A regional schools and housing authority replaces large panes with its own glaziers. The glass is too heavy to lift by hand, and cranes can't get indoors. It needs an electric walk-behind cart that grips a pane by vacuum, carries it over yards and lawns, and sets it in its opening, with one operator on foot.

The carts are bought by open tender, so wearing parts must be catalogue items and load limits must be enforced by the cart itself. The framework takes 200 carts a year, at €15,000 each or less. They live outdoors by day, in rain and dust. The maker is a general machinery firm with its own machining, fabrication, painting and assembly, and suppliers for castings, forgings, mouldings, plating, hydraulics and electronics.

| Need | Target |
|---|---|
| Rated pane, carried and set | 200 kg |
| Middle of a set pane above floor | at least 2.3 m |
| Reach beyond the cart's front | at least 1.0 m |
| Sideways trim of a held pane | at least 80 mm |
| Attitudes of a held pane | full turn in its plane; facing ahead or to either side; from flat, held from above, to 50° past upright |
| Doorway, with 40 mm glass | 1.0 m wide, 2.0 m high |
| Length on the move, without glass | 2.8 m at most |
| Own mass (tail lift) | 500 kg at most |
| Slope with rated pane | 3° |
| Speed empty | at least 3.5 km/h |
| Grip after any one vacuum failure, upright dry glass | 1.5 × pane weight |
| On-board supply, charged from 230 V | 24 V, 3.4 kW at most |
| Work per charge | 15 panes |

# The design

**Where the pane hangs decides everything**

A 500 kg cart that holds 200 kg out in front wants to tip. With the boom in and level, the cups straight ahead stand 888 mm in front of the front axle, so 200 kg makes 200 × 9.81 × 0.888 = 1.74 kN m. Swung to the side, the pane's middle is only 503 mm ahead of the axle: 0.99 kN m. At full reach the arm is 1,388 mm and the moment 2.72 kN m.

So the pane travels beside the cart. Legs reaching forward under the glass would cure the tipping, but they hit the wall or sill where the pane must go. A small crane with a hanging lifter leaves the pane free to swing. I choose a counterbalanced cart: two driven front wheels, twin steered wheels at the tail, and batteries and steel ballast behind the front axle.

**Height and reach from one boom**

A mast reaches the height, but needs a second long slide to reach over a sill. A pivoted boom gives both. A fixed boom 500 mm longer would make even the parked cart about 2.98 m long, over the limit, so the boom telescopes by 500 mm.

The outer tube is 100 × 140 × 4 and the inner 70 × 110 × 4, both S355, sliding on acetal pads. At the mouth's roller the pane alone gives 200 × 9.81 × 0.647 m / 41.5 cm³ = 31 MPa in the inner tube.

A 63 mm lift cylinder at 16 MPa pushes with 49.9 kN. Its shortest lever is 256 mm, which gives 12.8 kN m against about 5 kN m for pane, booms and head. The telescope cylinder's weaker side gives 12.3 kN against an estimated 8 kN.

**Four small movements at the head**

The order is side shift, tilt, swing, rotation. The nose slides 50 mm each way on two 30 mm chromed rods. A 50 mm cylinder with a rocker and a curved link tilts the head from 90° down to 60° up. A cylinder acting directly on the head would not cover 150° with a useful lever.

Swing and rotation could be hydraulic, but then more hoses must cross turning joints. Self-locking 62:1 worm slewing gearboxes with 24 V motors need only cables and hold without a brake.

- Swing needs most with the head tipped down: 200 × 9.81 × 0.385 = 755 N m, about 880 with the frame. The drive gives 0.64 × 100 × 0.7 × 62 × 0.37 = 1,028 N m.
- Rotation is rated 400 N m, so it turns a 200 kg pane gripped up to about 200 mm off centre.
- Tilt is the tightest: an estimated 1.45 kN m against 1.54 rated.

The head bracket is closed to a box by a back plate and a web, because the sideways pane twists it.

**A grip that survives a failure**

Six 250 mm cups hang on two circuits, every other cup on each, with separate pumps, reservoirs and check valves. Three cups at −60 kPa pull 3 × π/4 × 0.248² × 60,000 = 8.7 kN. With friction of 0.5 on dry glass that carries 2.2 times the pane. With the frame on end the three cups sit off centre and the worst one drops this to about 1.9. One circuit with six cups would be cheaper and would drop the pane.

A buzzer with its own 9 V cell reports low vacuum. Release takes two buttons, held for a second.

**Making the limit enforce itself**

A printed load chart is not enough. A ring load cell above the steering pin's thrust bearing weighs the tail, and an inclinometer reads the boom. When the rear wheels carry less than 42 kg, plus 1 kg for each degree of boom, travel and all boom and head moves but telescope-in stop. A sprung key position lets the operator back out.

With 200 kg aside, the near front wheel carries an estimated 545 kg on a side slope, so the front tyres are rated 600 kg. Hand-swung side legs end in castors 25 mm off the floor, which touch only if the cart leans. With a leg folded, a lean sensor takes over.

**Driving and power**

A bought 1,000 W transaxle turns the wheels at 320°/s: 1.12 m/s on a 200 mm radius, or 4.0 km/h. With suction on it creeps at 0.2 m/s with 160 N m, which is 800 N at the tyres. A 3° slope asks for (460 + 200) × 9.81 × sin 3° = 339 N, which leaves about 460 N for rolling resistance.

Pump, traction, one head motor and two vacuum pumps are rated at 2,000 + 1,000 + 200 + 80 = 3,280 W, so the head motors run one at a time. Two 12 V, 100 Ah batteries hold 2.4 kWh.

**Steel cut to suit 200 a year**

Castings would need patterns and still need machining. Laser-cut plate and sawn tube need no tooling and can be changed overnight. Most lightly loaded sheets are S235 and most loaded members S355. The head's upright and side plates are S690. This asks for flat parts, fillet welds with a ledge to lie on, and holes bored after welding. Most paired plates are bored in one pass, and the head's step and yoke are faced after welding, because the swing gearbox between them needs flat seats. Cross pins are turned from 42CrMo4, and boom and head turn on them in wrapped composite bushes.

The hood is six pieces of 1.5 mm aluminium, welded, since a mould would not pay.

The price also decides the controls: hand levers on a spool valve and cylinder strokes as stops, not proportional valves and encoders. The operator places glass by eye anyway.

**Lines across moving joints**

Two cable chains run beside the boom. The right one carries the side shift's hoses and the vacuum tubes, the left one the tilt hoses and motor cables. Vacuum tubes and the rotation motor's cable pass through the hollow swing pin, so swinging only twists them.

**Assembly and service**

Weldments are coated before bushes go in. Transaxle, steering and wheels come first, then ballast and legs, so the cart is steady before the boom arrives. Equipment, boom, nose, head and cup frame follow. Chains, batteries and hood close it. The hood has eight screws and a notch open to the rear, so it lifts 40 mm and slides forward past the lift cylinder.

**Check**

- 200 kg: carried and set to the side with the boom in, met by estimate, load test to follow. **Straight ahead of a level boom it is missed:** 130 kg, and 38 kg at full reach. Carrying 200 kg ahead with the boom in would take about 60 kg more ballast, which would break the mass limit. The buyer must be asked whether this and the limits below on height, reach and attitudes are acceptable.
- Height: 2.58 m, met for lighter panes. The full 200 kg goes to about 1.95 m.
- Reach: 1.17 m beyond the hood, met for panes up to 38 kg.
- Sideways trim: 100 mm, met.
- Attitudes: 360°, 90° to each side, 90° down to 60° up, met with the boom level. A raised or lowered boom takes its angle off one end: a raised one can't hold a pane quite flat from above, and one lowered by more than 10° can't reach 50° past upright. Flat panes need the boom run out to clear the hood, where the load is smaller.
- Doorway: 895 mm wide with 40 mm glass outside the tyre, 1.63 m high with the boom level, or 1.83 m with the frame on end, met. The side legs must be folded there, so their guard is missing. The near leg must be folded for setting a pane aside too: it reaches 676 mm out, the cups 435. A lean sensor under the hood then stops travel and all boom and head moves but telescope-in, and the sprung key lets the cart creep back the way it came. It must trip between the 3° slope and the 4.4° estimated below; whether squashed tyres leave room for that is to be tested.
- Length: 2.48 m parked, with the frame alongside. The drives work only with the tiller lowered by 28° to 52°, which would make 2.77 to 2.98 m with the frame alongside, too long beyond about 31°. So the instructions have the frame travel on end, 197 mm shorter: 2.98 − 0.197 = 2.78 m, met by calculation, to be measured, since a tiller switch that cuts out about two degrees late would use up the difference.
- Mass: the pieces add up to about 460 kg, under 500; to be weighed.
- Slope: drive force met on firm ground, lawns to be tested: turf that drags by more than 460/(660 × 9.81) = 7% of the weight needs more than the creep's 42 A. Stability is estimated at 4.4° in the worst pose; to be tested.
- Speed: 4.0 km/h, met.
- Grip: 1.9 by calculation, met on dry glass held at its middle. Held 200 mm off it, with the frame on end, the worst cup takes 1,962 × (1/3 + 0.299 × 0.397/0.727) = 974 N of its 1,449: 1.49, missed, so the instructions must set a smaller offset. Wet glass to be tested. Wet friction of about 0.2 would leave 1.9 × 0.2/0.5 = 0.8, so the instructions have glass and cups wiped dry before each lift, in rain under cover. Whether the cups then stay dry on the way through rain is to be tested too.
- Supply: 24 V and 3.3 kW of rated motor power, met. With the pump at its full 110 A and all else at its normal current, the draw would be about 4.0 kW, and more while the traction motor peaks at 120 A. So pump and traction lock each other out on the relay board, which leaves 120 A for traction, 15 A as the head motor's limit and 4 A for the vacuum pumps: 139 A × 24 V = 3.3 kW, met.
- 15 panes: about 1.4 kWh estimated, of a nominal 2.4; to be tested. Lead-acid gives less at the pump's 110 A, and how much less must be worked out.
- Wearing parts: tyres, cups, composite bushes and the boom's acetal pads are catalogue items, met. Roller, pins and springs are made to drawing; the buyer must be asked whether they count. Pads faced to fit each boom would be made to drawing, so 0.7 mm shims fit the 10 mm pads to the 11 mm gap between the tubes and leave 0.3 mm of play. The cups' stems slide in composite bushes inside steel sleeves, because the bars' 2 mm walls can't hold a bush alone and the sleeve also stops the cup.
- Load limits: tipping is stopped by load cell, inclinometer and lean sensor; trip points, and sealing against rain and dust, to be tested. The 200 kg itself isn't enforced: a tail that allows 130 kg at 888 mm allows at least 130 × 888/503 = 230 kg aside. The head needs a load sensor of its own, and the limiter a second load input for it; neither is in the model yet.
- Price: not costed, so €15,000 isn't shown; parts and hours must be priced before release. Cut plate and tube, hand valves and the lack of encoders serve it.
- Other weak spots: tilt has only 6% in hand on an estimate, so its moment must be worked out from weighed parts and 40 mm glass, and the foot of the head's upright is estimated at up to 234 MPa, still to be tested. In S355 that would be a factor of 1.5 to yield where lifting gear asks 2, so upright and head plates are cut from S690: 690/234 = 2.9, with room for what welding softens. The welds at the foot belong in that test. Stronger steel doesn't make welds last longer, so their fatigue life must be worked out too.

The model that follows doesn't have the extra ballast for 200 kg straight ahead. The buyer's answer and the changes, sums and tests above hold up its release.

design.py (build123d, millimetres) builds the pieces and their assembly, and ends with product, the parts list, where each made piece names the folder of its shop programs. Its other words: bodies: what moves as one, the first standing still; joins: how the copies of a body hold; joints: a tree, each at 0 in the pose drawn; stops: copies that meet at the end of a range; loops: pins that close a linkage; couples: gears, screws, belts and cables; rolls: how it runs on the floor; springs: their two ends; cables: drawn only; order: each copy with the way it comes from, and how far; show: about six seconds of the product at work; along: threaded on before the wire is fixed; bends: pressed aside as the other moves; carries: the load of its use; yearly: how many are made in a year; spec: the ratings, loads, sizes and flows of such a product; drives: what moves each axis; tools: tool points with their payload; unit: two parts of one bought reducer or screw. Part 1 of 5:

FILE: design.py
"""Walk-behind glazing robot with six vacuum cups. X runs forward from the front axle, Y to the left, Z up from the floor."""

import math
from functools import cache

from build123d import *


# Wheels: turf tyres on 8 inch rims
FRONT_R, FRONT_W, FRONT_Y = 200, 180, 330
REAR_R, REAR_W, REAR_Y = 185, 130, 100
BEAD_R, RIM_R, DISC_T, TREAD_DEPTH, TREAD_BLOCKS = 102, 119, 4, 5, 40
WHEEL_PCD, WHEEL_PILOT, FLANGE_D, FLANGE_T = 100, 58, 126, 12  # wheel face: 4 x M12 on PCD 100
PAD_X, PAD_Y = 42, 165  # transaxle's mounting pads
MOTOR_AT = (125, -30)  # traction motor from the axle

# Chassis
LEAN = 14  # bulkhead and pedestal lean back together
BULKHEAD_X, BULKHEAD_T = -740, 1.5
FLOOR_Z, FLOOR_T, SILL_Z = 150, 2, 130
HALF, FLANK_T = 228, 1.5  # inside half width
APRON_X, APRON_HALF, TOE_X = -875, 150, -823
ARCH_R, ARCH_Z = 217, 195
STUDS = ((-682, 405), (-622, 405))
CHANNEL = (80, 40, 4)  # rails and axle arms
CROSS, CROSS_X, CROSS_HALF = (50, 80, 4), -135, 205
OUTRIGGER, OUTRIGGER_Z = (40, 60, 3), 190
KEEL_Y, PLATE_T = 39, 6
KEEL_TIES = ((-770, 375), (-725, 220))  # holes for cable ties
RAIL_Y, RAIL_X = KEEL_Y + PLATE_T, (-734, CROSS_X - CROSS[0] / 2)
DECK_Z = FLOOR_Z + CHANNEL[0]
BUMPER_X, BUMPER_H = 205, 60
GUARD_T, GUARD_LAP = 1, 10  # a guard shuts each wheel arch
SHELF_T, SHELF_X, MOTOR_HOLE = 1.5, (-215, BUMPER_X), (158, 62)  # from guard to guard and up to the bumper, so that the electrics stand in a closed bay
SHELF_Z = DECK_Z + CHANNEL[1] + SHELF_T
POST = (90, 140, 4)  # pedestal and tail
PIVOT_ALONG, POST_OVER, PIVOT_BOSS_D = 958, 42, 49.8
TAIL_X, TAIL_Z = -1252, 525
BALLAST_T, BALLAST_PINS = 30, ((-1222, 490), (-996, 490))  # thickness
HOSE_HOLES = ((-130, 455), (120, 455))  # across and up the bulkhead
HOSE_HOLE_D, ISOLATOR_AT, INLET_AT = 55, (185, 380), (185, 200)

# Hood
HOOD_LINE = ((-868, 664), (-425, 668), (-235, 644), (-50, 566), (120, 451), (218, 354))
HOOD_T, HOOD_R, HOOD_TOP, HOOD_SIDE, HOOD_BEVEL, HOOD_DEPTH = 1.5, 2, 145, HALF + FLANK_T + 0.2, 26, 80
HOOD_DROP = (HOOD_SIDE - HOOD_TOP) * math.tan(math.radians(HOOD_BEVEL))
HOOD_SCREW_DEPTH, HOOD_SCREWS = 63, ((0, 55), (0, 422), (2, 160), (4, 140))  # panel, and distance along it
FLANK_DEPTH, NOTCH_HALF, NOTCH_LONG, FILLER_LONG = 46, 48, 250, 102

# Steering and tiller
STEER_X, STEER_LOCK = -1168, 80
NECK_Z, NECK_D, NECK_BORE, NECK_BUSH = (400, 598), 76, 42, 20  # the kingpin turns and slides in two bushes, which take no thrust
THRUST_Z, SEAL_T, KINGPIN_COLLAR = 410, 8, (55, 14)  # a thrust ball bearing 51208 stands on the collar
THRUST_BORE = 40  # bore of the shaft washer
THRUST_OD = 68  # outside diameter of the housing washer
THRUST_H = 19  # height
THRUST_HB = 42  # bore of the housing washer, clear of the shaft
THRUST_R = 1  # smallest corner radius of the washers
THRUST_BALL = 11.112  # ball diameter
THRUST_N = 13  # balls
LOAD_CELL = (69.8, 44, 15)  # between that bearing and the tube's shoulder, where it weighs the tail
END_FLOAT = 0.8  # the quadrant is bolted to the kingpin's shoulder so far above the tube: nothing can preload the cell
CELL_HOLE_D, CELL_SOCKET, PLUG_LONG, LEAD_HOLE_D, CELL_EXIT_X = 12, 5, 32, 14, -1070  # its plug's way through the steering tube, and its lead's through the tail
KINGPIN_D, KINGPIN_FOOT, KINGPIN_END_D, KINGPIN_FLATS = 48, 155, 30, 24
QUADRANT_Z, QUADRANT_T, QUADRANT_R, STOP_R = NECK_Z[1] + END_FLOAT, 12, 62, 54
AXLE_D, JOURNAL_D, HUB_Y, HUB_LONG = 25, 20, 36, 76
HUB_BEARING = (20, 47, 14)  # ball bearing 6204
AXLE_TIGHT, THRUST_TIGHT, THRUST_PLAY, HUB_TIGHT = 0.05, 0.01, 2, 0.012  # the thrust bearing sits j6 and stands clear of its bore, the ball bearings sit M7
TILLER = (32, 32, 3)
TILLER_PIVOT, TILLER_RAKE, TILLER_FOLD = (-1226, 666), 24, 60
TILLER_HEEL, TILLER_KNEE, TILLER_LONG, TILLER_SOCKET = 38, 113, 455, 40
THUMB, THUMB_Y, GRIP_SEAT = (8, 165), 58, 20
TILLER_STOP, DOWEL_D, DOWEL_HOLE, FORK_T, TILLER_WIRE_AT = 28, 10, 9.97, 6, 62
FORK_Y, TILLER_BOSS_D, TILLER_BUSH, KNEE_SCREW_AT, KNEE_SCREW_OFF = TILLER[0] / 2 + 0.5, 22, 12, 48, -2
RETURN_WIRE, RETURN_R, RETURN_PITCH, RETURN_TURNS, RETURN_FREE = 4.5, 17, 5, 5, 18  # two torsion springs raise the tiller, with 4 N m upright and 19 right down
ARBOR, SPRING_PEG, PEG_LONG = (26, 33), 44, 120  # each lies on an arbor, between the first stop and a peg through the heel
SENSOR_ANGLE, SENSOR_GAP, SENSOR_LONG = -6, 1, 30  # the heel covers this switch from 28 to 52 degrees: above and below, the cart is braked
BRAKE_WINDOW = (12, 2)  # the hole in the heel that uncovers it again: diameter, and offset

# Stabilisers
SQUARE = (45, 45, 2)  # legs and cup frame
LEG_X, LEG_Y, LEG_Z, LEG_LONG, LEG_HEEL, LOCK_R, LOCK_HOLE = -327, 275, 175, 365, 24, 48, 10.2
LOCK_D, LOCK_LONG, CLIP_AT, CLIP_WIRE, CLIP_LONG = 10, 68, 61.5, 2, 41  # an R-clip under the lower ear keeps the lock pin in
LEG_BOLTS = tuple((LEG_X + x, z) for x in (-54, 54) for z in (163, 217))
BACKING_T = 8
LEG_PLATE, LEG_PLATE_Z, EAR_GAP, LEG_STOPS = (132, 88), 185, 0.5, ((30, -27.5), (-27.5, 30))
CASTOR_D, CASTOR_H, CASTOR_TRAIL, CASTOR_T, FOOT, FOOT_SCREWS = 78, 102, 20, 3, 72, 58
CASTOR_CLEAR = 25  # the loaded tyres sink 16 at most, so the castors touch only when the cart leans

# Valve box and control box
BOX_X, BOX_Z, BOX_W, BOX_H, BOX_D, BOX_T, BOX_LIP = -975, 797, 200, 260, 148, 1.5, 20
BOX_BOLTS, LID_SCREWS = (60, 120), (180, 115)
HOSE_WINDOW, WIRE_WINDOW = (-93, 93, 58, 124, 12), (-80, 80, 9, 29, 8)  # in the floor
LEVER_PITCH, LEVER_OUT, VALVE_SCREWS = 48, 95, (96, 55)
PANEL_HOLE, WALL_DEVICE, STOP_BUTTON = 22.3, (-42, 91), (-62, 75)  # 22 mm panel devices
GAUGES, JOYSTICK, SELECTOR = ((0, 45), (0, 105)), (56, 105), (60, 50)  # on the control box's top, in sight and reach from levers and tiller
KEY_SWITCH, SUCK_BUTTON, RELEASE_BUTTONS = (-16, -20), (-32, 24), ((-62, 94), (62, -94))  # on its lid; each release button takes a hand
GASKET_T, ENTRY_WINDOW, LANES = 2, (-72, 72, 55, 89, 6), (64, 80)  # the lines leave its floor in two rows
BOARD, BOARD_HOLES, BOARD_Z, HEADER_H = (156, 130, 1.6), (73, 120), 18, 9  # its pins clear the box's screw heads by 6
CELL_HOLDER, CELL_RIVETS = (16, 30), ((-13.2, -11.1), (13.8, -11.1), (0.3, 11.2))  # holder of the buzzer's 9 V cell, 6LR61
TERMINALS = {  # middle of each plug on the board
    "supply": (-58, -58), "drive": (-35, -58), "head": (14, -58), "valve": (40, -58), "tiller": (62, -58), "block 1": (-42, -44), "block 2": (-10, -44),
    "stop": (-62, 58), "release 1": (-47, 58), "suck": (-32, 58), "key": (-16, 58), "release 2": (16, 58), "alarm": (30, 58), "joystick": (48, 58), "shift": (60, 30)}
ENTRIES = {  # across, row and diameter of each line in the entry plate
    "plus": (TERMINALS["supply"][0] - 4, 0, 4), "minus": (TERMINALS["supply"][0] + 4, 0, 4), "gauge 1": (0, 1, 6), "gauge 2": (10, 1, 6),
    **{name: (TERMINALS[name][0], row, d) for name, row, d in (("drive", 0, 5), ("head", 0, 5), ("valve", 0, 6), ("tiller", 0, 3), ("block 1", 1, 5), ("block 2", 1, 5))}}

# Boom: along and up from its pivot, but LIFT_BASE from the front axle and the floor
DROOP, LIFT_RANGE = 1.5, (-23, 51)
OUTER, OUTER_SPAN, BOOM_UP = (100, 140, 4), (-95, 894), 180
INNER, INNER_SPAN, REACH = (70, 110, 4), (20, 928), 500  # inner tube
LIFT_BASE, LIFT_PIN = (-657, 283), (322, -17)
TELE_BASE, TELE_PIN = (100, 46), (894, 46)
ROLLER_AT, ROLLER_D, ROLLER_W, MOUTH_RAKE = (897, 98), 54, 80, 22  # the raked mouth makes room for the roller
WEAR, WEAR_SCREWS, REAR_WEAR_AT, MOUTH_WEAR_AT, SIDE_WEAR_UP = (80, 50, 10), 44, 70, 850, 20
PAD_FLOOR, PAD_SLEEVE_D, PAD_SHIM, INSERT = 5, 8, 0.7, (7, 6, 8)  # the shims suit each pair of tubes, for 0.3 of play a side
GREASE_AT = (184, 160)
ANGLE_AT = (-40, 88)  # the limiter's angle sensor, on the left cheek
TRAY_T, TRAY_UP, TRAY_OUT, TRAY_SPAN = 2, 114, 160, (95, 914)
CHAIN_PITCH, CHAIN_R, CHAIN_IN, CHAIN_Y, CHAIN_START, CHAIN_FOOT = 35, 16, 19, 128, 712, 6
NEAR_HEADINGS = (180, 180, *[178] * 5, 170, *range(153, -1, -17), -9, *[-12] * 3, *[-15] * 3, *[-18] * 4, 0)
FAR_HEADINGS = (180, 180, *[178] * 5, 173, *range(160, 0, -14), 3, -1, *[-3] * 7, 0)

# Side shift, nose and tilt linkage
BACK_T, EAR_Y, EAR_T, SHIFT = 12, 110, 8, 50
RIB, RIB_UP, TIE_PLATE = 12, 54, (112, 8)  # with the back plate they close a box from ear to ear, in line with the inner boom's flanges
SHIFT_PORTS, SHIFT_PORT_UP, PIPE_AT, PIPE_D = ((-22, 44), (-30, 14)), 28, 18.5, 8  # a steel pipe along the barrel feeds the rod side
TUBE_CLAMP_AT, TUBE_CLAMP, TUBE_PITCH = (1024, 240), (16, 38, 24), 20
GUIDE_ALONG, GUIDE_SPREAD, SHIFT_SCREWS = 997, 105, 68
NOSE_Y, NOSE_HEEL, GUIDE_SLEEVE = 42, 33, (48, 110)
TRUNNION, ROCKER_PIN, TILT_PIN, KNEE = (1048, 411), (1220, 155), (1330, 165), (1285, 396)
TRUNNION_PCD, TRUNNION_FLANGE, TRUNNION_DEEP = 42, 58, 12
CRANK, TILT_RANGE = (70, 45), (-90, 60)  # link pin from the tilt pin
ARM_Y, ARM_BOSS, LINK_T, LINK_W, LINK_BOW = 26, (40, 82), 20, 50, 48

# Head: forward and up from the tilt pin
SWING_AT, SWING, ROLL = 213, -77, 8
YOKE_IN, YOKE_T, YOKE_FRONT, YOKE_HALF = 60, 10, 127, 72
UPRIGHT_AT, UPRIGHT_LEAN, UPRIGHT_T = 82, 17, 8  # at its foot
HEAD_HEEL, HEAD_BACK_AT, HEAD_WEB_UP = 46, 51, 4  # back and web close the bracket to a box, from the swing gearbox up to the tilt pin
STEP_R, STEP_T, STEP_WAIST, ROOF_R, ROOF_HEEL, LINK_SLOT = 80, 15, (84, 40), 42, 112, (155, 14)
FACED, SEAT_BACK, SEAT_CUTTER, JAW_GAP = 1, 84, 20, 3  # step and yoke are faced after welding; the gap lets the gearbox's spigot in
SWING_PIN, SWING_FLANGE, SWING_BUSH, YOKE_EYE, LINER_T = (40, 28), (74, 58), (44, 12), 38, 2  # hollow for the lines, and free along its axis in the yoke's bush
SLEWS = {  # worm slewing gearboxes: radius, height, bolt circle, the wheel's radius and face, the worm's diameter, height and half length
    "swing": (100, 74, 130, 78, 33, 36, 32, 84), "roll": (78, 66, 100, 56, 25, 30, 28, 66)}
(SWING_H, SWING_PCD), (ROLL_H, ROLL_PCD) = SLEWS["swing"][1:3], SLEWS["roll"][1:3]
SLEW_SPIGOT, SLEW_PIN, SLEW_PILOT, SLEW_BORE, SLEW_RATIO, SWING_CLOCK, RING_PINS = (60, 2), (8, 20), 76, 40, 62, -15, 30
BEVEL_BOX, ROLL_GEARS, SWING_MOTOR, ROLL_MOTOR = 54, 80, 108, 116  # sizes of the two gear motors
HUB_PCD, HUB_FLANGE, HUB_SPIGOT, HUB_PLATE_T, HUB_SINK = 194, 214, 170, 5, 64

# Cup frame: forward from the swing axis. Swung and shifted aside, it holds the pane 15 outside the front tyre
RAIL_FRONT, RAIL_HALF, RAIL_UP, RUNGS = 333, 538, 150, (-360, -125, 125, 360)
VENT_D, BAR_VENTS = 6, 45  # cross holes in rungs and cup bars, which also take the ties of the tubes
CUP_PITCH, CUP_UP, BAR_HALF, CUP_FACE, CUP_R, CUP_H, CUP_PORT = 495, 298, 410, 385, 125, 42, 58
STEM_D, STEM_BUSH_D, STEM_LINER, CUP_TRAVEL, SPRING_D, SPRING_WIRE = 20, 27, 20, 15, 36, 3.5
STEM_SOCKET, STEM_PILOT = (8, 8), (8.1, 12)  # a hexagon key holds the stem while nut and cup are tightened
SPRING_COILS, SPRING_FREE = 4, 60
U_ROD, U_HALF, U_BEND, SADDLE_T = 8, 29.5, 12, 5
U_DRAWN = 0.04  # the nuts draw the crown so far into the rail
MANIFOLD, MANIFOLD_SCREWS, MANIFOLD_TURN = (176, 32, 20), 146, -30

# Under the hood
BATTERY, BATTERY_X, BATTERY_GAP, PAN_T, TIE_Y = (172, 330, 215), -408, 9, 2, 70
PAN_WINDOW = (128, 58, 118)  # long, wide, pitch
PACK_X, PACK_Y = -652, -160
RESERVOIR_AT, PUMP_AT, CONTROLLER_AT, CONTACTOR_AT, FUSE_AT = (-158, 135), (20, 100), (45, 0), (-150, -30), (-150, 28)
BRANCH_X, EARTH_AT = -62, (-700, 330)
LIMITER_AT, LEAN_SENSOR_AT, HEAD_FUSE_AT, DRIVER_AT, SMALL_FEET, DRIVER_FEET = (-82, 168), (0, 168), (-82, -168), (96, 168), 52, 60
RESERVOIR_FEET, PUMP_FEET, CONTROLLER_FEET, SWITCH_FEET, FEET_T, RESERVOIR_H = 122, 150, 134, 96, 4, 190

# Pins are ground 0.05 under their H7 holes; a screwed cap closes each end
PLAY, CAP_T, LARGE_CAP, SMALL_CAP = 0.05, 6, 46, 36
BLIND = {8: (18, 22), 12: (22, 28)}  # depth of thread and of hole
BOOM_WIDE, NOSE_WIDE, ARM_WIDE = OUTER[0] + 2 * PLATE_T, 2 * (NOSE_Y + PLATE_T), 2 * (ARM_Y + PLATE_T)
PINS = {  # diameter, length
    "Pivot pin": (35, BOOM_WIDE), "Lift pin": (30, BOOM_WIDE), "Foot pin": (30, 2 * RAIL_Y), "Telescope pin": (20, BOOM_WIDE),
    "Rod pin": (20, 48), "Roller pin": (16, BOOM_WIDE), "Guide rod": (30, 2 * (EAR_Y + EAR_T)), "Nose pin": (25, NOSE_WIDE),
    "Link pin": (25, ARM_WIDE), "Tiller pin": (16, 2 * (FORK_Y + FORK_T + ARBOR[1]) + 0.6), "Ballast pin": (20, POST[0] + 2 * BALLAST_T),
    "Leg pin": (20, SQUARE[1] + 2 * (EAR_GAP + PLATE_T))}
CYLINDERS = {  # bore, rod, tube, stroke, closed length, barrel's ends, base and gland; the ends of each stroke are the stops of its axis
    "lift": (63, 35, 75, 390, 655, (34, 579), 28, 67), "telescope": (40, 25, 50, 502, 793, (26, 712), 30, 106),
    "tilt": (50, 25, 62, 262, 121, (-338, 35), 16, 47), "shift": (32, 18, 42, 102, 109, (-38, 108), 8, 18)}

# Metric fasteners: socket head, hexagon across flats, hexagon head, nut
HEAD_D = {3: 5.5, 5: 8.5, 6: 10, 8: 13, 10: 16}
FLATS = {6: 10, 8: 13, 10: 16, 12: 18, 16: 24}
HEX_H = {8: 5.3, 10: 6.4, 12: 7.5}
NUT_H = {6: 5.2, 8: 6.8, 12: 10.8, 16: 14.8}
CLINCH = {5: (6.4, 8.7, 2), 6: (8.7, 11, 4)}  # shank, body, height
RIVET_NUT = {6: (9, 13, 1.5, 14.5, 6.5), 8: (11, 16, 1.5, 19, 8), 10: (13, 19, 2, 22.5, 10)}  # hole, head, its thickness, length under it, thread
PITCH = {3: 0.5, 5: 0.8, 6: 1, 8: 1.25, 10: 1.5, 12: 1.75, 16: 2}

X, Y, Z = Vector(1, 0, 0), Vector(0, 1, 0), Vector(0, 0, 1)
SIDES = (-1, 1)  # right, left
ON = (Align.CENTER, Align.CENTER, Align.MIN)


def sin(angle):
    return math.sin(math.radians(angle))


def cos(angle):
    return math.cos(math.radians(angle))


def tan(angle):
    return math.tan(math.radians(angle))


def polar(radius, angle, centre=(0, 0)):
    return centre[0] + radius * cos(angle), centre[1] + radius * sin(angle)


def heading(a, b):
    return math.degrees(math.atan2(b[1] - a[1], b[0] - a[0]))


def bolt_circle(pcd, count, start=0):
    return [polar(pcd / 2, start + 360 * k / count) for k in range(count)]


def grid(dx, dy, nx=2, ny=2):
    return [((i - (nx - 1) / 2) * dx, (j - (ny - 1) / 2) * dy) for i in range(nx) for j in range(ny)]


def bulkhead_x(z, ahead=0):
    """The bulkhead's rear face at height z, or a plane so far ahead of it."""
    return BULKHEAD_X - (z - FLOOR_Z) * tan(LEAN) + ahead / cos(LEAN)


def hood_slope(k):
    return heading(HOOD_LINE[k], HOOD_LINE[k + 1])


def hood_cut(k):
    """How the cut at the hood's k-th crease leans back from upright."""
    return LEAN if k == 0 else 0 if k == len(HOOD_LINE) - 1 else (hood_slope(k - 1) + hood_slope(k)) / 2


def hood_line(depth):
    """The hood's creases, so far under its top."""
    return [polar(depth / cos(hood_cut(k) - hood_slope(max(k - 1, 0))), hood_cut(k) - 90, p) for k, p in enumerate(HOOD_LINE)]


def chain_pins(headings):
    pins = [(CHAIN_START, TRAY_UP + TRAY_T + CHAIN_FOOT + CHAIN_R)]
    for angle in headings:
        pins.append(polar(CHAIN_PITCH, angle, pins[-1]))
    return pins


POST_X = bulkhead_x(FLOOR_Z, -POST[1] / 2)
PIVOT = polar(PIVOT_ALONG, 90 + LEAN, (POST_X, FLOOR_Z))
TAIL_TOP = TAIL_Z + POST[1] / 2
CELL_TOP = THRUST_Z + THRUST_H + LOAD_CELL[2]
CELL_Z, NECK_BUSHES = CELL_TOP - LOAD_CELL[2] / 2, (CELL_TOP + 1, NECK_Z[1] - 1 - NECK_BUSH)
HOOD_SCREW_AT = [polar(HOOD_SCREW_DEPTH, hood_slope(k) - 90, polar(along, hood_slope(k), HOOD_LINE[k])) for k, along in HOOD_SCREWS]
TILLER_STOPS = [polar(way * (TILLER[1] + DOWEL_D) / 2, angle + 90, polar(TILLER_STOP, angle, TILLER_PIVOT)) for way, angle in ((-1, TILLER_RAKE - 90), (1, TILLER_RAKE + TILLER_FOLD - 90))]
TILLER_SENSOR, SENSOR_THREAD = polar(TILLER_STOP, SENSOR_ANGLE, TILLER_PIVOT), FORK_Y + FORK_T - TILLER[0] / 2 - SENSOR_GAP
ANGLE_SCREWS = [(ANGLE_AT[0] + way * SMALL_FEET / 2, ANGLE_AT[1]) for way in (-1, 1)]
CASTOR_Z = CASTOR_CLEAR + CASTOR_H
CHAINS = {-1: (NEAR_HEADINGS, chain_pins(NEAR_HEADINGS)), 1: (FAR_HEADINGS, chain_pins(FAR_HEADINGS))}
LEDGE_UP = {side: pins[-1][1] - CHAIN_R - CHAIN_FOOT for side, (_, pins) in CHAINS.items()}
GUIDES = [(GUIDE_ALONG, BOOM_UP + way * GUIDE_SPREAD) for way in (-1, 1)]
LINK_PIN = polar(math.hypot(*CRANK), heading((0, 0), CRANK) + DROOP, TILT_PIN)
LIFT_EYE = polar(math.hypot(*LIFT_PIN), heading((0, 0), LIFT_PIN) - DROOP, PIVOT)
PIPE_WAY = (GUIDE_ALONG - PIPE_AT, BOOM_UP - PIPE_AT)
YOKE_OUT = YOKE_IN + YOKE_T - FACED
STEP_SEAT, ROOF_UNDER = -YOKE_OUT - SWING_H, YOKE_IN + SWING_BUSH[1] + JAW_GAP
ROOF_TOP, STEP_TOP = ROOF_UNDER + YOKE_T, STEP_SEAT + FACED
HEAD_HALF = ARM_WIDE / 2 + 6
HUB_BACK = YOKE_FRONT + YOKE_T + ROLL_H
RAIL_BACK = RAIL_FRONT - SQUARE[0]
BAR_BACK, HUB_FRONT, CUP_BACK = RAIL_BACK - SQUARE[0], RAIL_BACK + 9, CUP_FACE - CUP_H
ARM_ROOT = RAIL_UP - SQUARE[0] / 2 + 3
SHELF_SCREWS = [*[(RESERVOIR_AT[0], s * RESERVOIR_AT[1] + e * RESERVOIR_FEET / 2) for s in SIDES for e in SIDES],
                *[(PUMP_AT[0] + e * PUMP_FEET / 2, s * PUMP_AT[1]) for s in SIDES for e in SIDES],
                *[(x + e * feet / 2, y) for (x, y), feet in ((CONTROLLER_AT, CONTROLLER_FEET), (CONTACTOR_AT, SWITCH_FEET), (FUSE_AT, SWITCH_FEET), (DRIVER_AT, DRIVER_FEET)) for e in SIDES],
                *[(x, y + e * feet / 2) for (x, y), feet in (((BRANCH_X, 0), SWITCH_FEET), (LIMITER_AT, SMALL_FEET), (LEAN_SENSOR_AT, SMALL_FEET), (HEAD_FUSE_AT, SMALL_FEET)) for e in SIDES]]


# Features that many pieces share

def belt(*corners):
    """An outline drawn anticlockwise round points (x, y) and circles (x, y, r); a negative r is a hollow."""
    wheels = [(c[0], c[1], c[2] if len(c) > 2 else 0) for c in corners]
    runs = []
    for a, b in zip(wheels, wheels[1:] + wheels[:1]):
        out = heading(a, b) - 90 - math.degrees(math.asin((b[2] - a[2]) / math.dist(a[:2], b[:2])))
        runs.append((polar(a[2], out, a), polar(b[2], out, b), out))
    with BuildSketch() as outline:
        with BuildLine():
            for wheel, before, after in zip(wheels, runs[-1:] + runs, runs):
                turn = (after[2] - before[2]) % 360 if wheel[2] > 0 else -((before[2] - after[2]) % 360)
                if wheel[2]:
                    ThreePointArc(before[1], polar(wheel[2], before[2] + turn / 2, wheel), after[0])
                Line(after[0], after[1])
        make_face()
    return outline.sketch


def panel(x0, x1, y0, y1, r=3):
    return belt((x0 + r, y0 + r, r), (x1 - r, y0 + r, r), (x1 - r, y1 - r, r), (x0 + r, y1 - r, r))


def holes(d, *places):
    """Holes right through, along Z."""
    with Locations(*places):
        Hole(d / 2)


def rod(d, at, way, long, mode=Mode.ADD):
    with Locations(Plane(at, z_dir=way)):
        Cylinder(d / 2, long, align=ON, mode=mode)


def drill(d, at, way, depth):
    rod(d, at, way, depth, Mode.SUBTRACT)


def cross_hole(d, at, way, through):
    drill(d, Vector(at) - way * through, way, 2 * through)


def block(x0, x1, y0, y1, z0, z1, r=0, mode=Mode.ADD):
    if r:
        extrude(Pos(0, 0, z0) * panel(x0, x1, y0, y1, r), z1 - z0, dir=Z, mode=mode)
    else:
        with Locations(((x0 + x1) / 2, (y0 + y1) / 2, (z0 + z1) / 2)):
            Box(x1 - x0, y1 - y0, z1 - z0, mode=mode)


def turned(*profile, mode=Mode.ADD):
    """A profile of (radius, z), revolved about Z."""
    with BuildSketch(Plane.XZ) as half:
        Polygon(*profile, align=None)
    revolve(half.sketch, Axis.Z, mode=mode)


def hexagon(flats, z0, z1, mode=Mode.ADD):
    with BuildSketch(Plane.XY.offset(z0)) as section:
        RegularPolygon(flats / 2, 6, major_radius=False)
    extrude(section.sketch, z1 - z0, mode=mode)


def tube_radius(section):
    return 1.5 * section[2] if section[2] > 2.5 else 5


def tube(section, x0, x1, start=0, end=0):
    """Hollow section along X, wide by high by wall; start and end are the angles of its cuts."""
    wide, high, wall = section
    with BuildSketch(Plane.YZ.offset(x0 - high)) as ring:
        RectangleRounded(wide, high, tube_radius(section))
        RectangleRounded(wide - 2 * wall, high - 2 * wall, tube_radius(section) - wall, mode=Mode.SUBTRACT)
    extrude(ring.sketch, x1 - x0 + 2 * high)
    split(bisect_by=Plane((x0, 0, 0), z_dir=(1, 0, -tan(start))))
    split(bisect_by=Plane((x1, 0, 0), z_dir=(-1, 0, tan(end))))


def channel(x0, x1):
    wide, high, wall = CHANNEL
    block(x0, x1, -wide / 2, wide / 2, 0, high)
    block(x0, x1, wall - wide / 2, wide / 2 - wall, wall, high, mode=Mode.SUBTRACT)


def flange(a, b, t, r, high):
    """A flange bent up square from the edge a to b of a sheet on Z = 0, which lies to the left of that edge."""
    along = (Vector(b) - Vector(a)).normalized()
    with BuildSketch(Plane(Vector(a), along.cross(Z), -along)) as section:
        add(bend_section(t, r, high))
    extrude(section.sketch, math.dist(a, b), dir=along)


def bend_section(t, r, high):
    with BuildSketch() as section:
        with BuildLine():
            RadiusArc((0, 0), (r + t, r + t), -r - t)
            Polyline((r + t, r + t), (r + t, high), (r, high), (r, r + t))
            RadiusArc((r, r + t), (0, t), r)
            Line((0, t), (0, 0))
        make_face()
    return section.sketch


def sleeve(outside, bore, long, lead=0.5):
    """A ring about Z, from 0, with all four edges chamfered."""
    r, b = outside / 2, bore / 2
    with BuildPart() as ring:
        turned((b + lead, 0), (r - lead, 0), (r, lead), (r, long - lead), (r - lead, long), (b + lead, long), (b, long - lead), (b, lead))
    return ring.part


# Chassis weldment

def make_floor_pan():
    """Drawn upside down: its three rear flanges hang under the apron."""
    left, right = LEG_X - LEG_PLATE[0] / 2 - 1, LEG_X + LEG_PLATE[0] / 2 + 1
    side = [(APRON_X, APRON_HALF), (TOE_X, HALF), (left, HALF), (left, HALF - BACKING_T - 2), (right, HALF - BACKING_T - 2), (right, HALF),
            (-ARCH_R - GUARD_LAP - 4, HALF), (-ARCH_R - GUARD_LAP - 1, HALF - GUARD_T), (CROSS_X + 15, HALF - GUARD_T)]
    with BuildPart() as pan:
        extrude(belt(*[(x, -y) for x, y in side], *side[::-1]), FLOOR_T)
        apron = [side[1], side[0], (APRON_X, -APRON_HALF), (TOE_X, -HALF)]
        for a, b in zip(apron, apron[1:]):
            flange(polar(2, heading(a, b), a), polar(-2, heading(a, b), b), FLOOR_T, FLOOR_T, FLOOR_Z - SILL_Z)
    return pan.part


@cache
def make_rail():
    with BuildPart() as rail:
        channel(*RAIL_X)
        cross_hole(RIVET_NUT[8][0], (BATTERY_X, 0, TIE_Y - RAIL_Y), Y, CHANNEL[0])  # in both flanges, so that one rail serves either side
    return rail.part


@cache
def make_keel():
    """Ties pedestal and rails together and carries the lift cylinder's foot."""
    with BuildPart() as keel:
        extrude(belt((bulkhead_x(FLOOR_Z, BULKHEAD_T) + 1, FLOOR_Z), (-560, FLOOR_Z), (-560, DECK_Z - 10), (-598, DECK_Z - 10), (*LIFT_BASE, 40),
                     (bulkhead_x(420, 20), 420), (bulkhead_x(420, BULKHEAD_T), 420), (bulkhead_x(FLOOR_Z + 4, BULKHEAD_T), FLOOR_Z + 4)), PLATE_T)
        holes(PINS["Foot pin"][0], LIFT_BASE)
        holes(7, *KEEL_TIES)
        holes(5, EARTH_AT)  # M5 for the earth lead, masked from the coat
    return keel.part


def make_cross_member():
    with BuildPart() as member:
        tube(CROSS, -CROSS_HALF, CROSS_HALF)
    return member.part


@cache
def make_outrigger():
    with BuildPart() as outrigger:
        tube(OUTRIGGER, RAIL_Y + CHANNEL[2], HALF - BACKING_T)
    return outrigger.part


def leg_plate(hole, thick, taller=0):
    with BuildPart() as plate:
        extrude(panel(LEG_X - LEG_PLATE[0] / 2, LEG_X + LEG_PLATE[0] / 2, LEG_PLATE_Z - LEG_PLATE[1] / 2, LEG_PLATE_Z + LEG_PLATE[1] / 2 + taller, 5), thick)
        holes(hole, *LEG_BOLTS)
    return plate.part


@cache
def make_backing_plate():
    return leg_plate(8, BACKING_T, 12)  # tapped M8


@cache
def make_axle_arm():
    with BuildPart() as arm:
        channel(RAIL_X[1], BUMPER_X)
        holes(11, (-PAD_X, 0), (PAD_X, 0))
    return arm.part


def make_bumper():
    with BuildPart() as bumper:
        extrude(panel(-HALF, HALF, DECK_Z - 6, DECK_Z + BUMPER_H), FLOOR_T)
    return bumper.part


def make_shelf():
    with BuildPart() as shelf:
        extrude(panel(*SHELF_X, GUARD_T - HALF, HALF - GUARD_T), SHELF_T)
        holes(HOSE_HOLE_D, MOTOR_HOLE)
        holes(CLINCH[5][0], *SHELF_SCREWS)
        holes(28, *grid(2 * PAD_X, 2 * PAD_Y))  # reach the transaxle's screws
    return shelf.part


def make_battery_pan():
    long, wide = BATTERY[0] + BATTERY_GAP / 2 + 0.4 - PAN_T, BATTERY[1] / 2 + 0.4 - PAN_T
    corners = [(-long, -wide), (long, -wide), (long, wide), (-long, wide)]
    with BuildPart() as pan:
        extrude(belt(*corners), PAN_T)
        holes(RIVET_NUT[8][1] + 2, (0, -TIE_Y), (0, TIE_Y))
        for x, y in grid(BATTERY[0] + BATTERY_GAP, PAN_WINDOW[2], 2, 3):  # drains, between and beside the rails
            block(x - PAN_WINDOW[0] / 2, x + PAN_WINDOW[0] / 2, y - PAN_WINDOW[1] / 2, y + PAN_WINDOW[1] / 2, 0, PAN_T, 10, Mode.SUBTRACT)
        for a, b in zip(corners, corners[1:] + corners[:1]):
            flange(polar(3, heading(a, b), a), polar(-3, heading(a, b), b), PAN_T, PAN_T, 22)
    return pan.part


def make_battery_clamp():
    with BuildPart() as clamp:
        extrude(panel(-28, 28, -TIE_Y - 25, TIE_Y + 25, 6), SADDLE_T)
        holes(9, (0, -TIE_Y), (0, TIE_Y))
    return clamp.part


def make_bulkhead():
    top = (HOOD_LINE[0][1] - FLOOR_Z) / cos(LEAN) - 3
    shoulder = top - HOOD_DROP / cos(LEAN)
    with BuildPart() as bulkhead:
        extrude(belt((-HALF, 0), (HALF, 0), (HALF, shoulder), (HOOD_TOP, top), (-HOOD_TOP, top), (-HALF, shoulder)), BULKHEAD_T)
        holes(HOSE_HOLE_D, *HOSE_HOLES)
        holes(PANEL_HOLE, ISOLATOR_AT, INLET_AT)
    return bulkhead.part


@cache
def make_flank():
    top, low = hood_line(FLANK_DEPTH), hood_line(HOOD_DEPTH + 2)
    tip = [polar(-4, hood_slope(4), line[-1]) for line in (top, low)]
    arch = polar(35, hood_slope(3) + 180, low[4])
    with BuildPart() as flank:
        with BuildSketch():
            with BuildLine():
                Polyline(arch, low[4], tip[1], tip[0], *top[-2:0:-1], (bulkhead_x(top[0][1]), top[0][1]), (BULKHEAD_X, FLOOR_Z), (TOE_X, FLOOR_Z),
                         (TOE_X, SILL_Z), (-ARCH_R, SILL_Z), (-ARCH_R, ARCH_Z))
                RadiusArc((-ARCH_R, ARCH_Z), arch, ARCH_R)
            make_face()
        extrude(amount=FLANK_T, dir=Z)
        holes(CLINCH[6][0], *HOOD_SCREW_AT)
        holes(9, *STUDS, *LEG_BOLTS)
    return flank.part


@cache
def make_wheel_guard():
    """Laps the flank from inside, and passes over the axle."""
    edge, r, front = hood_line(HOOD_DEPTH + 2 - GUARD_LAP), ARCH_R + GUARD_LAP, CROSS_X + CROSS[0] / 2
    nose, crown = (BUMPER_X, edge[4][1] + (BUMPER_X - edge[4][0]) * tan(hood_slope(4))), polar(r, 78, (0, ARCH_Z))
    with BuildPart() as guard:
        with BuildSketch():
            with BuildLine():
                Polyline((-r, ARCH_Z), (-r, SILL_Z + GUARD_LAP), (front, SILL_Z + GUARD_LAP), (front, DECK_Z), (BUMPER_X, DECK_Z), nose, edge[4], crown)
                RadiusArc((-r, ARCH_Z), crown, r)
            make_face()
        extrude(amount=GUARD_T, dir=Z)
    return guard.part


def make_pedestal():
    with BuildPart() as pedestal:
        tube(POST, 0, PIVOT_ALONG + POST_OVER, start=LEAN)
        cross_hole(PIVOT_BOSS_D + 0.2, (PIVOT_ALONG, 0, 0), Y, POST[0])
        for x, z in grid(*BOX_BOLTS):
            at = (BOX_X + x, BOX_Z + z)
            along, back = polar(math.dist(at, (POST_X, FLOOR_Z)), heading((POST_X, FLOOR_Z), at) - 90 - LEAN)
            cross_hole(RIVET_NUT[8][0], (along, 0, back), Y, POST[0])  # for the boxes
    return pedestal.part


@cache
def make_post_cap():
    with BuildPart() as cap:
        extrude(panel(2 - POST[0] / 2, POST[0] / 2 - 2, 2 - POST[1] / 2, POST[1] / 2 - 2, 4), FLOOR_T)
        holes(6, (0, 15 - POST[1] / 2))  # vent and drain
    return cap.part


def make_pivot_boss():
    return sleeve(PIVOT_BOSS_D, 39, OUTER[0] - 2)


def make_tail():
    with BuildPart() as tail:
        tube(POST, TAIL_X, bulkhead_x(TAIL_Z, -POST[1]), end=-LEAN)
        holes(NECK_D + 0.2, (STEER_X, 0))
        drill(RIVET_NUT[10][0], (STEER_X + STOP_R, 0, POST[1] / 2), -Z, POST[2])  # for the steering stop
        drill(CELL_HOLE_D, (CELL_EXIT_X, 0, POST[1] / 2), -Z, POST[2])  # M12 x 1.5, for the gland
        drill(LEAD_HOLE_D, (CELL_EXIT_X, 0, -POST[1] / 2), Z, POST[2])
        for x, z in BALLAST_PINS:
            cross_hole(20.5, (x, 0, z - TAIL_Z), Y, POST[0])
    return tail.part


def steering_tube_profile(stock=0):
    """stock: what the lathe leaves in the seats, which are bored once the tube is welded into the tail."""
    (low, high), r, bore = NECK_Z, NECK_D / 2, NECK_BORE / 2
    slide, seat, lead = (THRUST_OD + THRUST_PLAY) / 2 - stock, THRUST_BORE / 2 + bush_wall(THRUST_BORE) - stock, 1 + stock
    lower, upper = NECK_BUSHES[0] + NECK_BUSH, NECK_BUSHES[1]
    return ([(r - 0.5, low), (r, low + 0.5), (r, high - 0.5), (r - 0.5, high)],
            [(slide + lead, low), (slide, low + lead), (slide, CELL_TOP), (seat + lead, CELL_TOP), (seat, CELL_TOP + lead), (seat, lower), (bore, lower),
             (bore, upper), (seat, upper), (seat, high - lead), (seat + lead, high)])


def make_steering_tube():
    outside, inside = steering_tube_profile()
    with BuildPart() as neck:
        turned(*outside, *inside[::-1])
        drill(CELL_HOLE_D, (0, 0, CELL_Z), X, NECK_D)
    return neck.part


def make_filler():
    """Closes the hood's notch behind the lift cylinder."""
    with BuildPart() as filler:
        extrude(panel(0, FILLER_LONG, 2 - NOTCH_HALF, NOTCH_HALF - 2), FLANK_T)
    return filler.part


@cache
def make_ballast():
    top, under, foot = 588, 402, FLOOR_Z + 1
    with BuildPart() as ballast:
        extrude(belt((bulkhead_x(foot, -146), foot), (bulkhead_x(foot, -2), foot), (bulkhead_x(top - 16, -18), top - 16, 16), (TAIL_X + 12, top - 16, 16),
                     (TAIL_X + 4, under + 8, 8), (bulkhead_x(under - 60, -206), under - 60, -60)), BALLAST_T)
        holes(21, *BALLAST_PINS)
    return ballast.part


# Hood: five folded panels and a front, welded edge to edge and ground

def hood_panel(k):
    long = math.dist(HOOD_LINE[k], HOOD_LINE[k + 1])
    side = [(HOOD_TOP, 0), (HOOD_SIDE, -HOOD_DROP), (HOOD_SIDE, -HOOD_DEPTH)]
    with BuildLine(Plane.YZ.offset(-2 * HOOD_DEPTH)) as section:
        FilletPolyline(*side[::-1], *[(-y, z) for y, z in side], radius=HOOD_R)
    skin = Shell.extrude(section.wire(), (long + 4 * HOOD_DEPTH, 0, 0))
    for x, way, crease in ((0, 1, k), (long, -1, k + 1)):
        angle = hood_cut(crease) - hood_slope(k)
        skin = Shell([face.split(Plane((x, 0, 0), z_dir=(way * cos(angle), 0, way * sin(angle)))) for face in skin.faces()])
    outward = 1 if skin.faces().sort_by(Axis.Z)[-1].normal_at().Z > 0 else -1
    with BuildPart() as sheet:
        add(Solid.thicken(skin, outward * HOOD_T))
        for number, along in HOOD_SCREWS:
            if number == k:
                cross_hole(7, (along, 0, -HOOD_SCREW_DEPTH), Y, 2 * HOOD_SIDE)
        if k == 0:
            block(-NOTCH_LONG, NOTCH_LONG, -NOTCH_HALF, NOTCH_HALF, -HOOD_T, 2 * HOOD_T, 30, Mode.SUBTRACT)  # open to the rear, to lift off past the cylinder
    return sheet.part


def make_hood_rear():
    return hood_panel(0)


def make_hood_crown():
    return hood_panel(1)


def make_hood_shoulder():
    return hood_panel(2)


def make_hood_slope():
    return hood_panel(3)


def make_hood_nose():
    return hood_panel(4)


def make_hood_front():
    drop, depth = HOOD_DROP / cos(hood_slope(4)), HOOD_DEPTH / cos(hood_slope(4))
    side = [(HOOD_SIDE, -depth), (HOOD_SIDE, -drop), (HOOD_TOP, 0)]
    with BuildPart() as front:
        extrude(belt(*side, *[(-y, z) for y, z in side[::-1]]), HOOD_T)
    return front.part


# Boxes: X along the cart, Y up, Z out from the pedestal

def box_shell(rear, lid_hole):
    """rear: the side of X on which the wall has its device."""
    bend = 2 * BOX_T
    with BuildSketch(Plane.XZ) as section:
        with Locations((0, BOX_D / 2)):
            RectangleRounded(BOX_W, BOX_D, bend)
            RectangleRounded(BOX_W - 2 * BOX_T, BOX_D - 2 * BOX_T, BOX_T, mode=Mode.SUBTRACT)
        with Locations((0, BOX_D)):
            Rectangle(BOX_W - 2 * BOX_LIP, 2 * bend, mode=Mode.SUBTRACT)
    extrude(section.sketch, BOX_H / 2, both=True)
    for d, places, z in ((9, grid(*BOX_BOLTS), 0), (lid_hole, grid(*LID_SCREWS, 2, 3), BOX_D - BOX_T)):
        for place in places:
            drill(d, (*place, z), Z, BOX_T)
    drill(PANEL_HOLE, (rear * BOX_W / 2, *WALL_DEVICE), -rear * X, BOX_T)


def make_box_shell():
    with BuildPart() as shell:
        box_shell(-1, 3.3)
    return shell.part


def make_control_shell():
    with BuildPart() as shell:
        box_shell(1, RIVET_NUT[6][0])
        for place in grid(*BOARD_HOLES, 3, 2):
            drill(4.2, (*place, 0), Z, BOX_T)
    return shell.part


def box_end():
    extrude(panel(-BOX_W / 2, BOX_W / 2, 0, BOX_D, 2 * BOX_T), BOX_T)


def make_box_floor():
    with BuildPart() as floor:
        box_end()
        for window in (HOSE_WINDOW, WIRE_WINDOW):
            extrude(panel(*window), BOX_T, mode=Mode.SUBTRACT)
    return floor.part


def lipped_end():
    """Its lip is welded between the shell's two, so that the lid's gasket lies on a closed frame."""
    half, edge, relief = BOX_W / 2 - BOX_LIP - 0.5, BOX_D - 2 * BOX_T, 2
    box_end()
    block(-half, half, edge, BOX_D, 0, BOX_T, mode=Mode.SUBTRACT)
    for side in SIDES:
        block(side * (half + relief / 2) - relief / 2, side * (half + relief / 2) + relief / 2, edge - relief, BOX_D, 0, BOX_T, mode=Mode.SUBTRACT)
    flange((half, edge), (-half, edge), BOX_T, BOX_T, BOX_LIP + BOX_T)


def make_control_floor():
    with BuildPart() as floor:
        lipped_end()
        extrude(panel(*ENTRY_WINDOW), BOX_T, mode=Mode.SUBTRACT)
    return floor.part


def make_valve_top():
    with BuildPart() as top:
        box_end()
        holes(30, *[(k * LEVER_PITCH, LEVER_OUT) for k in (-1, 0, 1)])
        holes(6.6, *[(s * VALVE_SCREWS[0] / 2, VALVE_SCREWS[1]) for s in SIDES])
    return top.part


def make_control_top():
    with BuildPart() as top:
        lipped_end()
        holes(PANEL_HOLE, STOP_BUTTON, JOYSTICK, SELECTOR)
        holes(13.5, *GAUGES)  # G1/4 studs
    return top.part


def box_lid(thick, hole):
    extrude(panel(-BOX_W / 2, BOX_W / 2, -BOX_H / 2, BOX_H / 2, 4), thick)
    holes(hole, *grid(*LID_SCREWS, 2, 3))


def make_valve_lid():
    with BuildPart() as lid:
        box_lid(BOX_T, 4.8)
    return lid.part


def make_control_lid():
    with BuildPart() as lid:
        box_lid(BOX_T, 6.6)
        holes(PANEL_HOLE, KEY_SWITCH, SUCK_BUTTON, *RELEASE_BUTTONS)
    return lid.part


def make_lid_gasket():
    """Self-adhesive; the lid squeezes it down to the heads of the rivet nuts."""
    x, y = BOX_W / 2 - BOX_LIP, BOX_H / 2 - BOX_LIP
    with BuildPart() as gasket:
        box_lid(GASKET_T, RIVET_NUT[6][1] + 0.5)
        block(-x, x, -y, y, 0, GASKET_T, 3, Mode.SUBTRACT)
    return gasket.part


def make_relay_board():
    with BuildPart() as board:
        Box(*BOARD, align=ON)
        holes(3.2, *grid(*BOARD_HOLES, 3, 2))
        with Locations(CELL_HOLDER):
            holes(2.3, *CELL_RIVETS)
    return board.part


# Steering

KINGPIN_TOP = QUADRANT_Z + QUADRANT_T - 0.3


def kingpin_profile():
    foot, seat, journal, end = KINGPIN_D / 2, (THRUST_BORE + THRUST_TIGHT) / 2, (THRUST_BORE - PLAY) / 2, KINGPIN_END_D / 2
    collar, under = KINGPIN_COLLAR[0] / 2, THRUST_Z - KINGPIN_COLLAR[1]
    return [(foot - 2, KINGPIN_FOOT), (foot, KINGPIN_FOOT + 2), (foot, under - 4), (collar, under), (collar, THRUST_Z - 0.5), (collar - 0.5, THRUST_Z),
            (seat, THRUST_Z), (seat, THRUST_Z + 14), (journal, THRUST_Z + 15), (journal, QUADRANT_Z - 1), (journal - 0.5, QUADRANT_Z), (end, QUADRANT_Z), (end, KINGPIN_TOP - 1), (end - 1, KINGPIN_TOP)]


def make_kingpin():
    with BuildPart() as kingpin:
        turned((0, KINGPIN_FOOT), *kingpin_profile(), (0, KINGPIN_TOP))
        cross_hole(AXLE_D, (0, 0, REAR_R), Y, KINGPIN_D)
        for side in SIDES:  # two flats drive the quadrant
            with Locations((0, side * KINGPIN_FLATS, QUADRANT_Z)):
                Box(KINGPIN_END_D, KINGPIN_FLATS, QUADRANT_T, align=ON, mode=Mode.SUBTRACT)
        tapped_end(KINGPIN_TOP, -1, 12)
        tapped_end(KINGPIN_FOOT, 1)  # a set screw locks the axle
    return kingpin.part


AXLE_SHOULDER, AXLE_END = HUB_Y + HUB_LONG, HUB_Y + HUB_LONG + 26


def rear_axle_profile():
    """From the middle to one end: press fit, bearing journal, M16."""
    middle, journal = (AXLE_D + AXLE_TIGHT) / 2, JOURNAL_D / 2
    return [(middle, HUB_Y - 1), (middle - 0.5, HUB_Y), (journal, HUB_Y), (journal, AXLE_SHOULDER - 5), (journal - 0.5, AXLE_SHOULDER - 4), (8, AXLE_SHOULDER - 4), (8, AXLE_END - 1.5), (6.5, AXLE_END)]


def make_rear_axle():
    half = rear_axle_profile()
    with BuildPart() as axle:
        turned((0, -AXLE_END), *[(r, -z) for r, z in half[::-1]], *half, (0, AXLE_END))
    return axle.part


def wheel_hub_profile():
    body, seat, wide, face = WHEEL_PILOT / 2, (HUB_BEARING[1] - HUB_TIGHT) / 2, HUB_BEARING[2], REAR_Y - HUB_Y
    return ([(body - 1, 0), (body, 1), (body, face - FLANGE_T), (FLANGE_D / 2 - 1, face - FLANGE_T), (FLANGE_D / 2, face - FLANGE_T + 1), (FLANGE_D / 2, face - 1), (FLANGE_D / 2 - 1, face),
             (body, face), (body, HUB_LONG - 1), (body - 1, HUB_LONG)],
            [(seat + 0.5, 0), (seat, 0.5), (seat, wide), (seat - 3, wide), (seat - 3, HUB_LONG - wide), (seat, HUB_LONG - wide), (seat, HUB_LONG - 0.5), (seat + 0.5, HUB_LONG)])


@cache
def make_wheel_hub():
    outside, inside = wheel_hub_profile()
    with BuildPart() as hub:
        turned(*outside, *inside[::-1])
        holes(12, *bolt_circle(WHEEL_PCD, 4))
    return hub.part


@cache
def make_hub_spacer():
    return sleeve(26, JOURNAL_D + 0.4, HUB_LONG - 2 * HUB_BEARING[2])


def make_quadrant():
    """The tiller's base: it covers the steering tube, and the ends of its recess meet the stop screw."""
    with BuildPart() as quadrant:
        extrude(belt((0, 0, QUADRANT_R), (-68, 22, 10), (-68, -22, 10)), QUADRANT_T)
        reach = STEER_LOCK + math.degrees(math.asin((HEAD_D[10] + 0.1) / 2 / STOP_R))
        with BuildSketch():
            Polygon((0, 0), *[polar(2 * QUADRANT_R, a) for a in (-reach, -30, 30, reach)], align=None)
            Circle(NECK_D / 2 + 5, mode=Mode.SUBTRACT)
        extrude(amount=QUADRANT_T, mode=Mode.SUBTRACT)
        with BuildSketch():
            Circle(KINGPIN_END_D / 2 + 0.15)
            Rectangle(2 * KINGPIN_END_D, KINGPIN_FLATS + 0.25, mode=Mode.INTERSECT)
        extrude(amount=QUADRANT_T, mode=Mode.SUBTRACT)
    return quadrant.part


@cache
def make_tiller_fork():
    base = QUADRANT_Z + QUADRANT_T
    with BuildPart() as fork:
        extrude(belt((STEER_X - 74, base), (STEER_X - 20, base), (*TILLER_STOPS[1], 11), (*TILLER_PIVOT, 20), (*TILLER_STOPS[0], 11)), FORK_T)
        holes(PINS["Tiller pin"][0], TILLER_PIVOT)
        holes(DOWEL_HOLE, *TILLER_STOPS)
        holes(8, TILLER_SENSOR)  # M8 x 1
    return fork.part


def make_tiller_heel():
    with BuildPart() as heel:
        tube(TILLER, -TILLER_HEEL, TILLER_KNEE, end=TILLER_RAKE / 2)
        cross_hole(TILLER_BOSS_D + 0.2, (0, 0, 0), Y, TILLER[0])
        cross_hole(DOWEL_HOLE, (SPRING_PEG, 0, 0), Y, TILLER[0])
        cross_hole(BRAKE_WINDOW[0], (-TILLER_STOP, 0, BRAKE_WINDOW[1]), Y, TILLER[0])
        drill(20, (TILLER_WIRE_AT, 0, -TILLER[1] / 2), Z, TILLER[2])  # the control cable leaves forward
    return heel.part


def make_tiller_boss():
    """Welded in its chamfers and dressed flush with the heel."""
    r, bore, long = TILLER_BOSS_D / 2, PINS["Tiller pin"][0] / 2 + bush_wall(PINS["Tiller pin"][0]), TILLER[0]
    with BuildPart() as boss:
        turned((bore + 0.3, 0), (r - 1, 0), (r, 1), (r, long - 1), (r - 1, long), (bore + 0.3, long), (bore, long - 0.3), (bore, 0.3))
    return boss.part

def make_tiller_stem():
    with BuildPart() as stem:
        tube(TILLER, 0, TILLER_LONG, start=-TILLER_RAKE / 2)
        cross_hole(6.6, (TILLER_LONG - TILLER_SOCKET / 2, 0, 0), Y, TILLER[0])  # for the screw through the head
        cross_hole(6.6, (KNEE_SCREW_AT, 0, KNEE_SCREW_OFF), Y, TILLER[0])  # this screw keeps the cable to the rear wall
    return stem.part


def spring_leg(at, way):
    """Where a leg leaves the coil to bear on a dowel: its angle about the pivot, and its length."""
    reach, off = math.dist(TILLER_PIVOT, at), RETURN_R + (RETURN_WIRE + DOWEL_D) / 2
    return heading(TILLER_PIVOT, at) + way * math.degrees(math.acos(off / reach)), round(math.sqrt(reach ** 2 - off ** 2) + 9)


PEG_AT = polar(SPRING_PEG, 90 + TILLER_RAKE, TILLER_PIVOT)
(COIL_START, FIXED_LEG), (COIL_END, MOVING_LEG) = spring_leg(TILLER_STOPS[0], 1), spring_leg(PEG_AT, -1)
COIL_ANGLE = 360 * RETURN_TURNS + (COIL_END - COIL_START) % 360
COIL_LONG = RETURN_PITCH * COIL_ANGLE / 360
SPRING_TIPS = (RETURN_R, -FIXED_LEG, 0), (*polar(MOVING_LEG, COIL_ANGLE + 90, polar(RETURN_R, COIL_ANGLE)), COIL_LONG)


@cache
def make_tiller_spring():
    """Lowering the tiller winds it tighter."""
    inside, outside, r = RETURN_R - RETURN_WIRE / 2 - 0.05, RETURN_R + RETURN_WIRE / 2 + 0.05, RETURN_WIRE / 2 + 0.05
    with BuildPart() as spring:
        turned((inside, -r), (outside, -r), (outside, COIL_LONG + r), (inside, COIL_LONG + r))
        rod(RETURN_WIRE, SPRING_TIPS[0], Y, FIXED_LEG)
        rod(RETURN_WIRE, SPRING_TIPS[1], Vector(*polar(1, COIL_ANGLE - 90)), MOVING_LEG)
    return spring.part


@cache
def make_spring_arbor():
    return sleeve(ARBOR[0], PINS["Tiller pin"][0] + 0.3, ARBOR[1])


# Stabilisers

@cache
def make_leg_plate():
    return leg_plate(9, PLATE_T)


@cache
def make_leg_ear():
    """X outward from the pivot, Y rearward."""
    root = HALF + FLANK_T + PLATE_T - LEG_Y
    with BuildPart() as ear:
        extrude(belt((root, -32), (*LEG_STOPS[0], 12), (LOCK_R, 0, 15), (0, LOCK_R, 15), (root, 44)), PLATE_T)
        holes(DOWEL_HOLE, *LEG_STOPS)
        holes(PINS["Leg pin"][0], (0, 0))
        holes(LOCK_HOLE, (LOCK_R, 0), (0, LOCK_R))  # swung out, stowed
    return ear.part


@cache
def make_leg():
    with BuildPart() as leg:
        tube(SQUARE, -LEG_HEEL, LEG_LONG, end=45)
        holes(PINS["Leg pin"][0] + 0.2, (0, 0))
        holes(LOCK_HOLE, (LOCK_R, 0))
    return leg.part


@cache
def make_ankle():
    with BuildPart() as ankle:
        tube(SQUARE, 0, LEG_Z - CASTOR_Z - PLATE_T, start=-45)
    return ankle.part


@cache
def make_foot():
    with BuildPart() as foot:
        extrude(panel(-FOOT / 2, FOOT / 2, -FOOT / 2, FOOT / 2, 6), PLATE_T)
        holes(6.6, *grid(FOOT_SCREWS, FOOT_SCREWS))
    return foot.part


# Outer boom

BOOM_LOW, BOOM_HIGH = BOOM_UP - OUTER[1] / 2, BOOM_UP + OUTER[1] / 2


def wear_screws(at):
    return [at + way * WEAR_SCREWS / 2 for way in (-1, 1)]


def make_outer_boom():
    with BuildPart() as boom:
        tube(OUTER, *OUTER_SPAN, end=MOUTH_RAKE)
        for x in wear_screws(MOUTH_WEAR_AT):
            drill(6.6, (x, 0, OUTER[1] / 2), -Z, OUTER[2])
            cross_hole(6.6, (x, 0, SIDE_WEAR_UP), Y, OUTER[0])
        cross_hole(8, (GREASE_AT[0], 0, GREASE_AT[1] - BOOM_UP), Y, OUTER[0])  # M8 grease holes; their screws carry only a cap
    return boom.part


def make_boom_cap():
    with BuildPart() as cap:
        extrude(panel(3 - OUTER[0] / 2, OUTER[0] / 2 - 3, 2 - OUTER[1] / 2, OUTER[1] / 2 - 2, 4), FLOOR_T)
    return cap.part


def cheek(side):
    with BuildPart() as plate:
        extrude(belt((0, -34, 68), (92, -42, -16), (114, -10, 14), (135, BOOM_LOW), (135, BOOM_LOW + 25), (60, BOOM_HIGH - 8), (-98, BOOM_HIGH - 8), (-118, BOOM_HIGH - 30),
                     (-118, BOOM_LOW), (-95, BOOM_LOW), (-92, 66), (-96, 4, -30)), PLATE_T)
        holes(PINS["Pivot pin"][0], (0, 0))
        holes(PINS["Telescope pin"][0], TELE_BASE)
        if side > 0:
            holes(5, *ANGLE_SCREWS)
    return plate.part


def make_cheek():
    return cheek(-1)


def make_left_cheek():
    return cheek(1)


@cache
def make_lift_lug():
    with BuildPart() as lug:
        extrude(belt((*LIFT_PIN, 35), (422, BOOM_LOW), (412, BOOM_HIGH), (325, 315, 15), (302, 310, 10), (280, BOOM_LOW)), PLATE_T)
        holes(PINS["Lift pin"][0], LIFT_PIN)
    return lug.part


@cache
def make_roller_lug():
    x, z = ROLLER_AT
    with BuildPart() as lug:
        extrude(belt((x, z, 21), (x + 21, BOOM_LOW + 50), (x - 90, BOOM_LOW + 50), (x - 90, BOOM_LOW), (x - 35, z, 10)), PLATE_T)
        holes(PINS["Roller pin"][0], ROLLER_AT)
    return lug.part


def tray(side):
    """Carries a cable chain; its outer wall rises to a guard beside the chain's loop."""
    (rear, front), inner, outer, low = TRAY_SPAN, BOOM_WIDE / 2, TRAY_OUT - 2 * TRAY_T, 2 * TRAY_T
    with BuildPart() as sheet:
        extrude(belt((rear, inner), (front - 40, inner), (front - 40, inner + 14), (front, inner + 14), (front, outer), (rear, outer)), TRAY_T)
        flange((front, outer), (rear, outer), TRAY_T, TRAY_T, 2 * low)
        extrude(Plane.XZ.offset(-TRAY_OUT) * belt((rear, 2 * low), (front, 2 * low), (front - 6, 62, 6), (352, 82, -10), (330, 200, 12), (308, 196, 12), (286, 40, -10), (rear + 6, 24, 6)), TRAY_T)
        holes(CLINCH[6][0], (CHAIN_START - CHAIN_PITCH / 2, CHAIN_Y))
        for x, z in ((112, 19), (500, 19), (front - 14, 20), (front - 14, 54)):
            drill(7, (x, TRAY_OUT, z), -Y, TRAY_T)  # for cable ties
        if side < 0:
            mirror(about=Plane.XZ, mode=Mode.REPLACE)
    return sheet.part


def make_right_tray():
    return tray(-1)


def make_left_tray():
    return tray(1)


def roller_profile():
    """From the middle to one end."""
    return [(ROLLER_D / 2, ROLLER_W / 2 - 1), (ROLLER_D / 2 - 1, ROLLER_W / 2), (11.5, ROLLER_W / 2), (11.5, OUTER[0] / 2 - 1), (11, OUTER[0] / 2 - 0.5)]
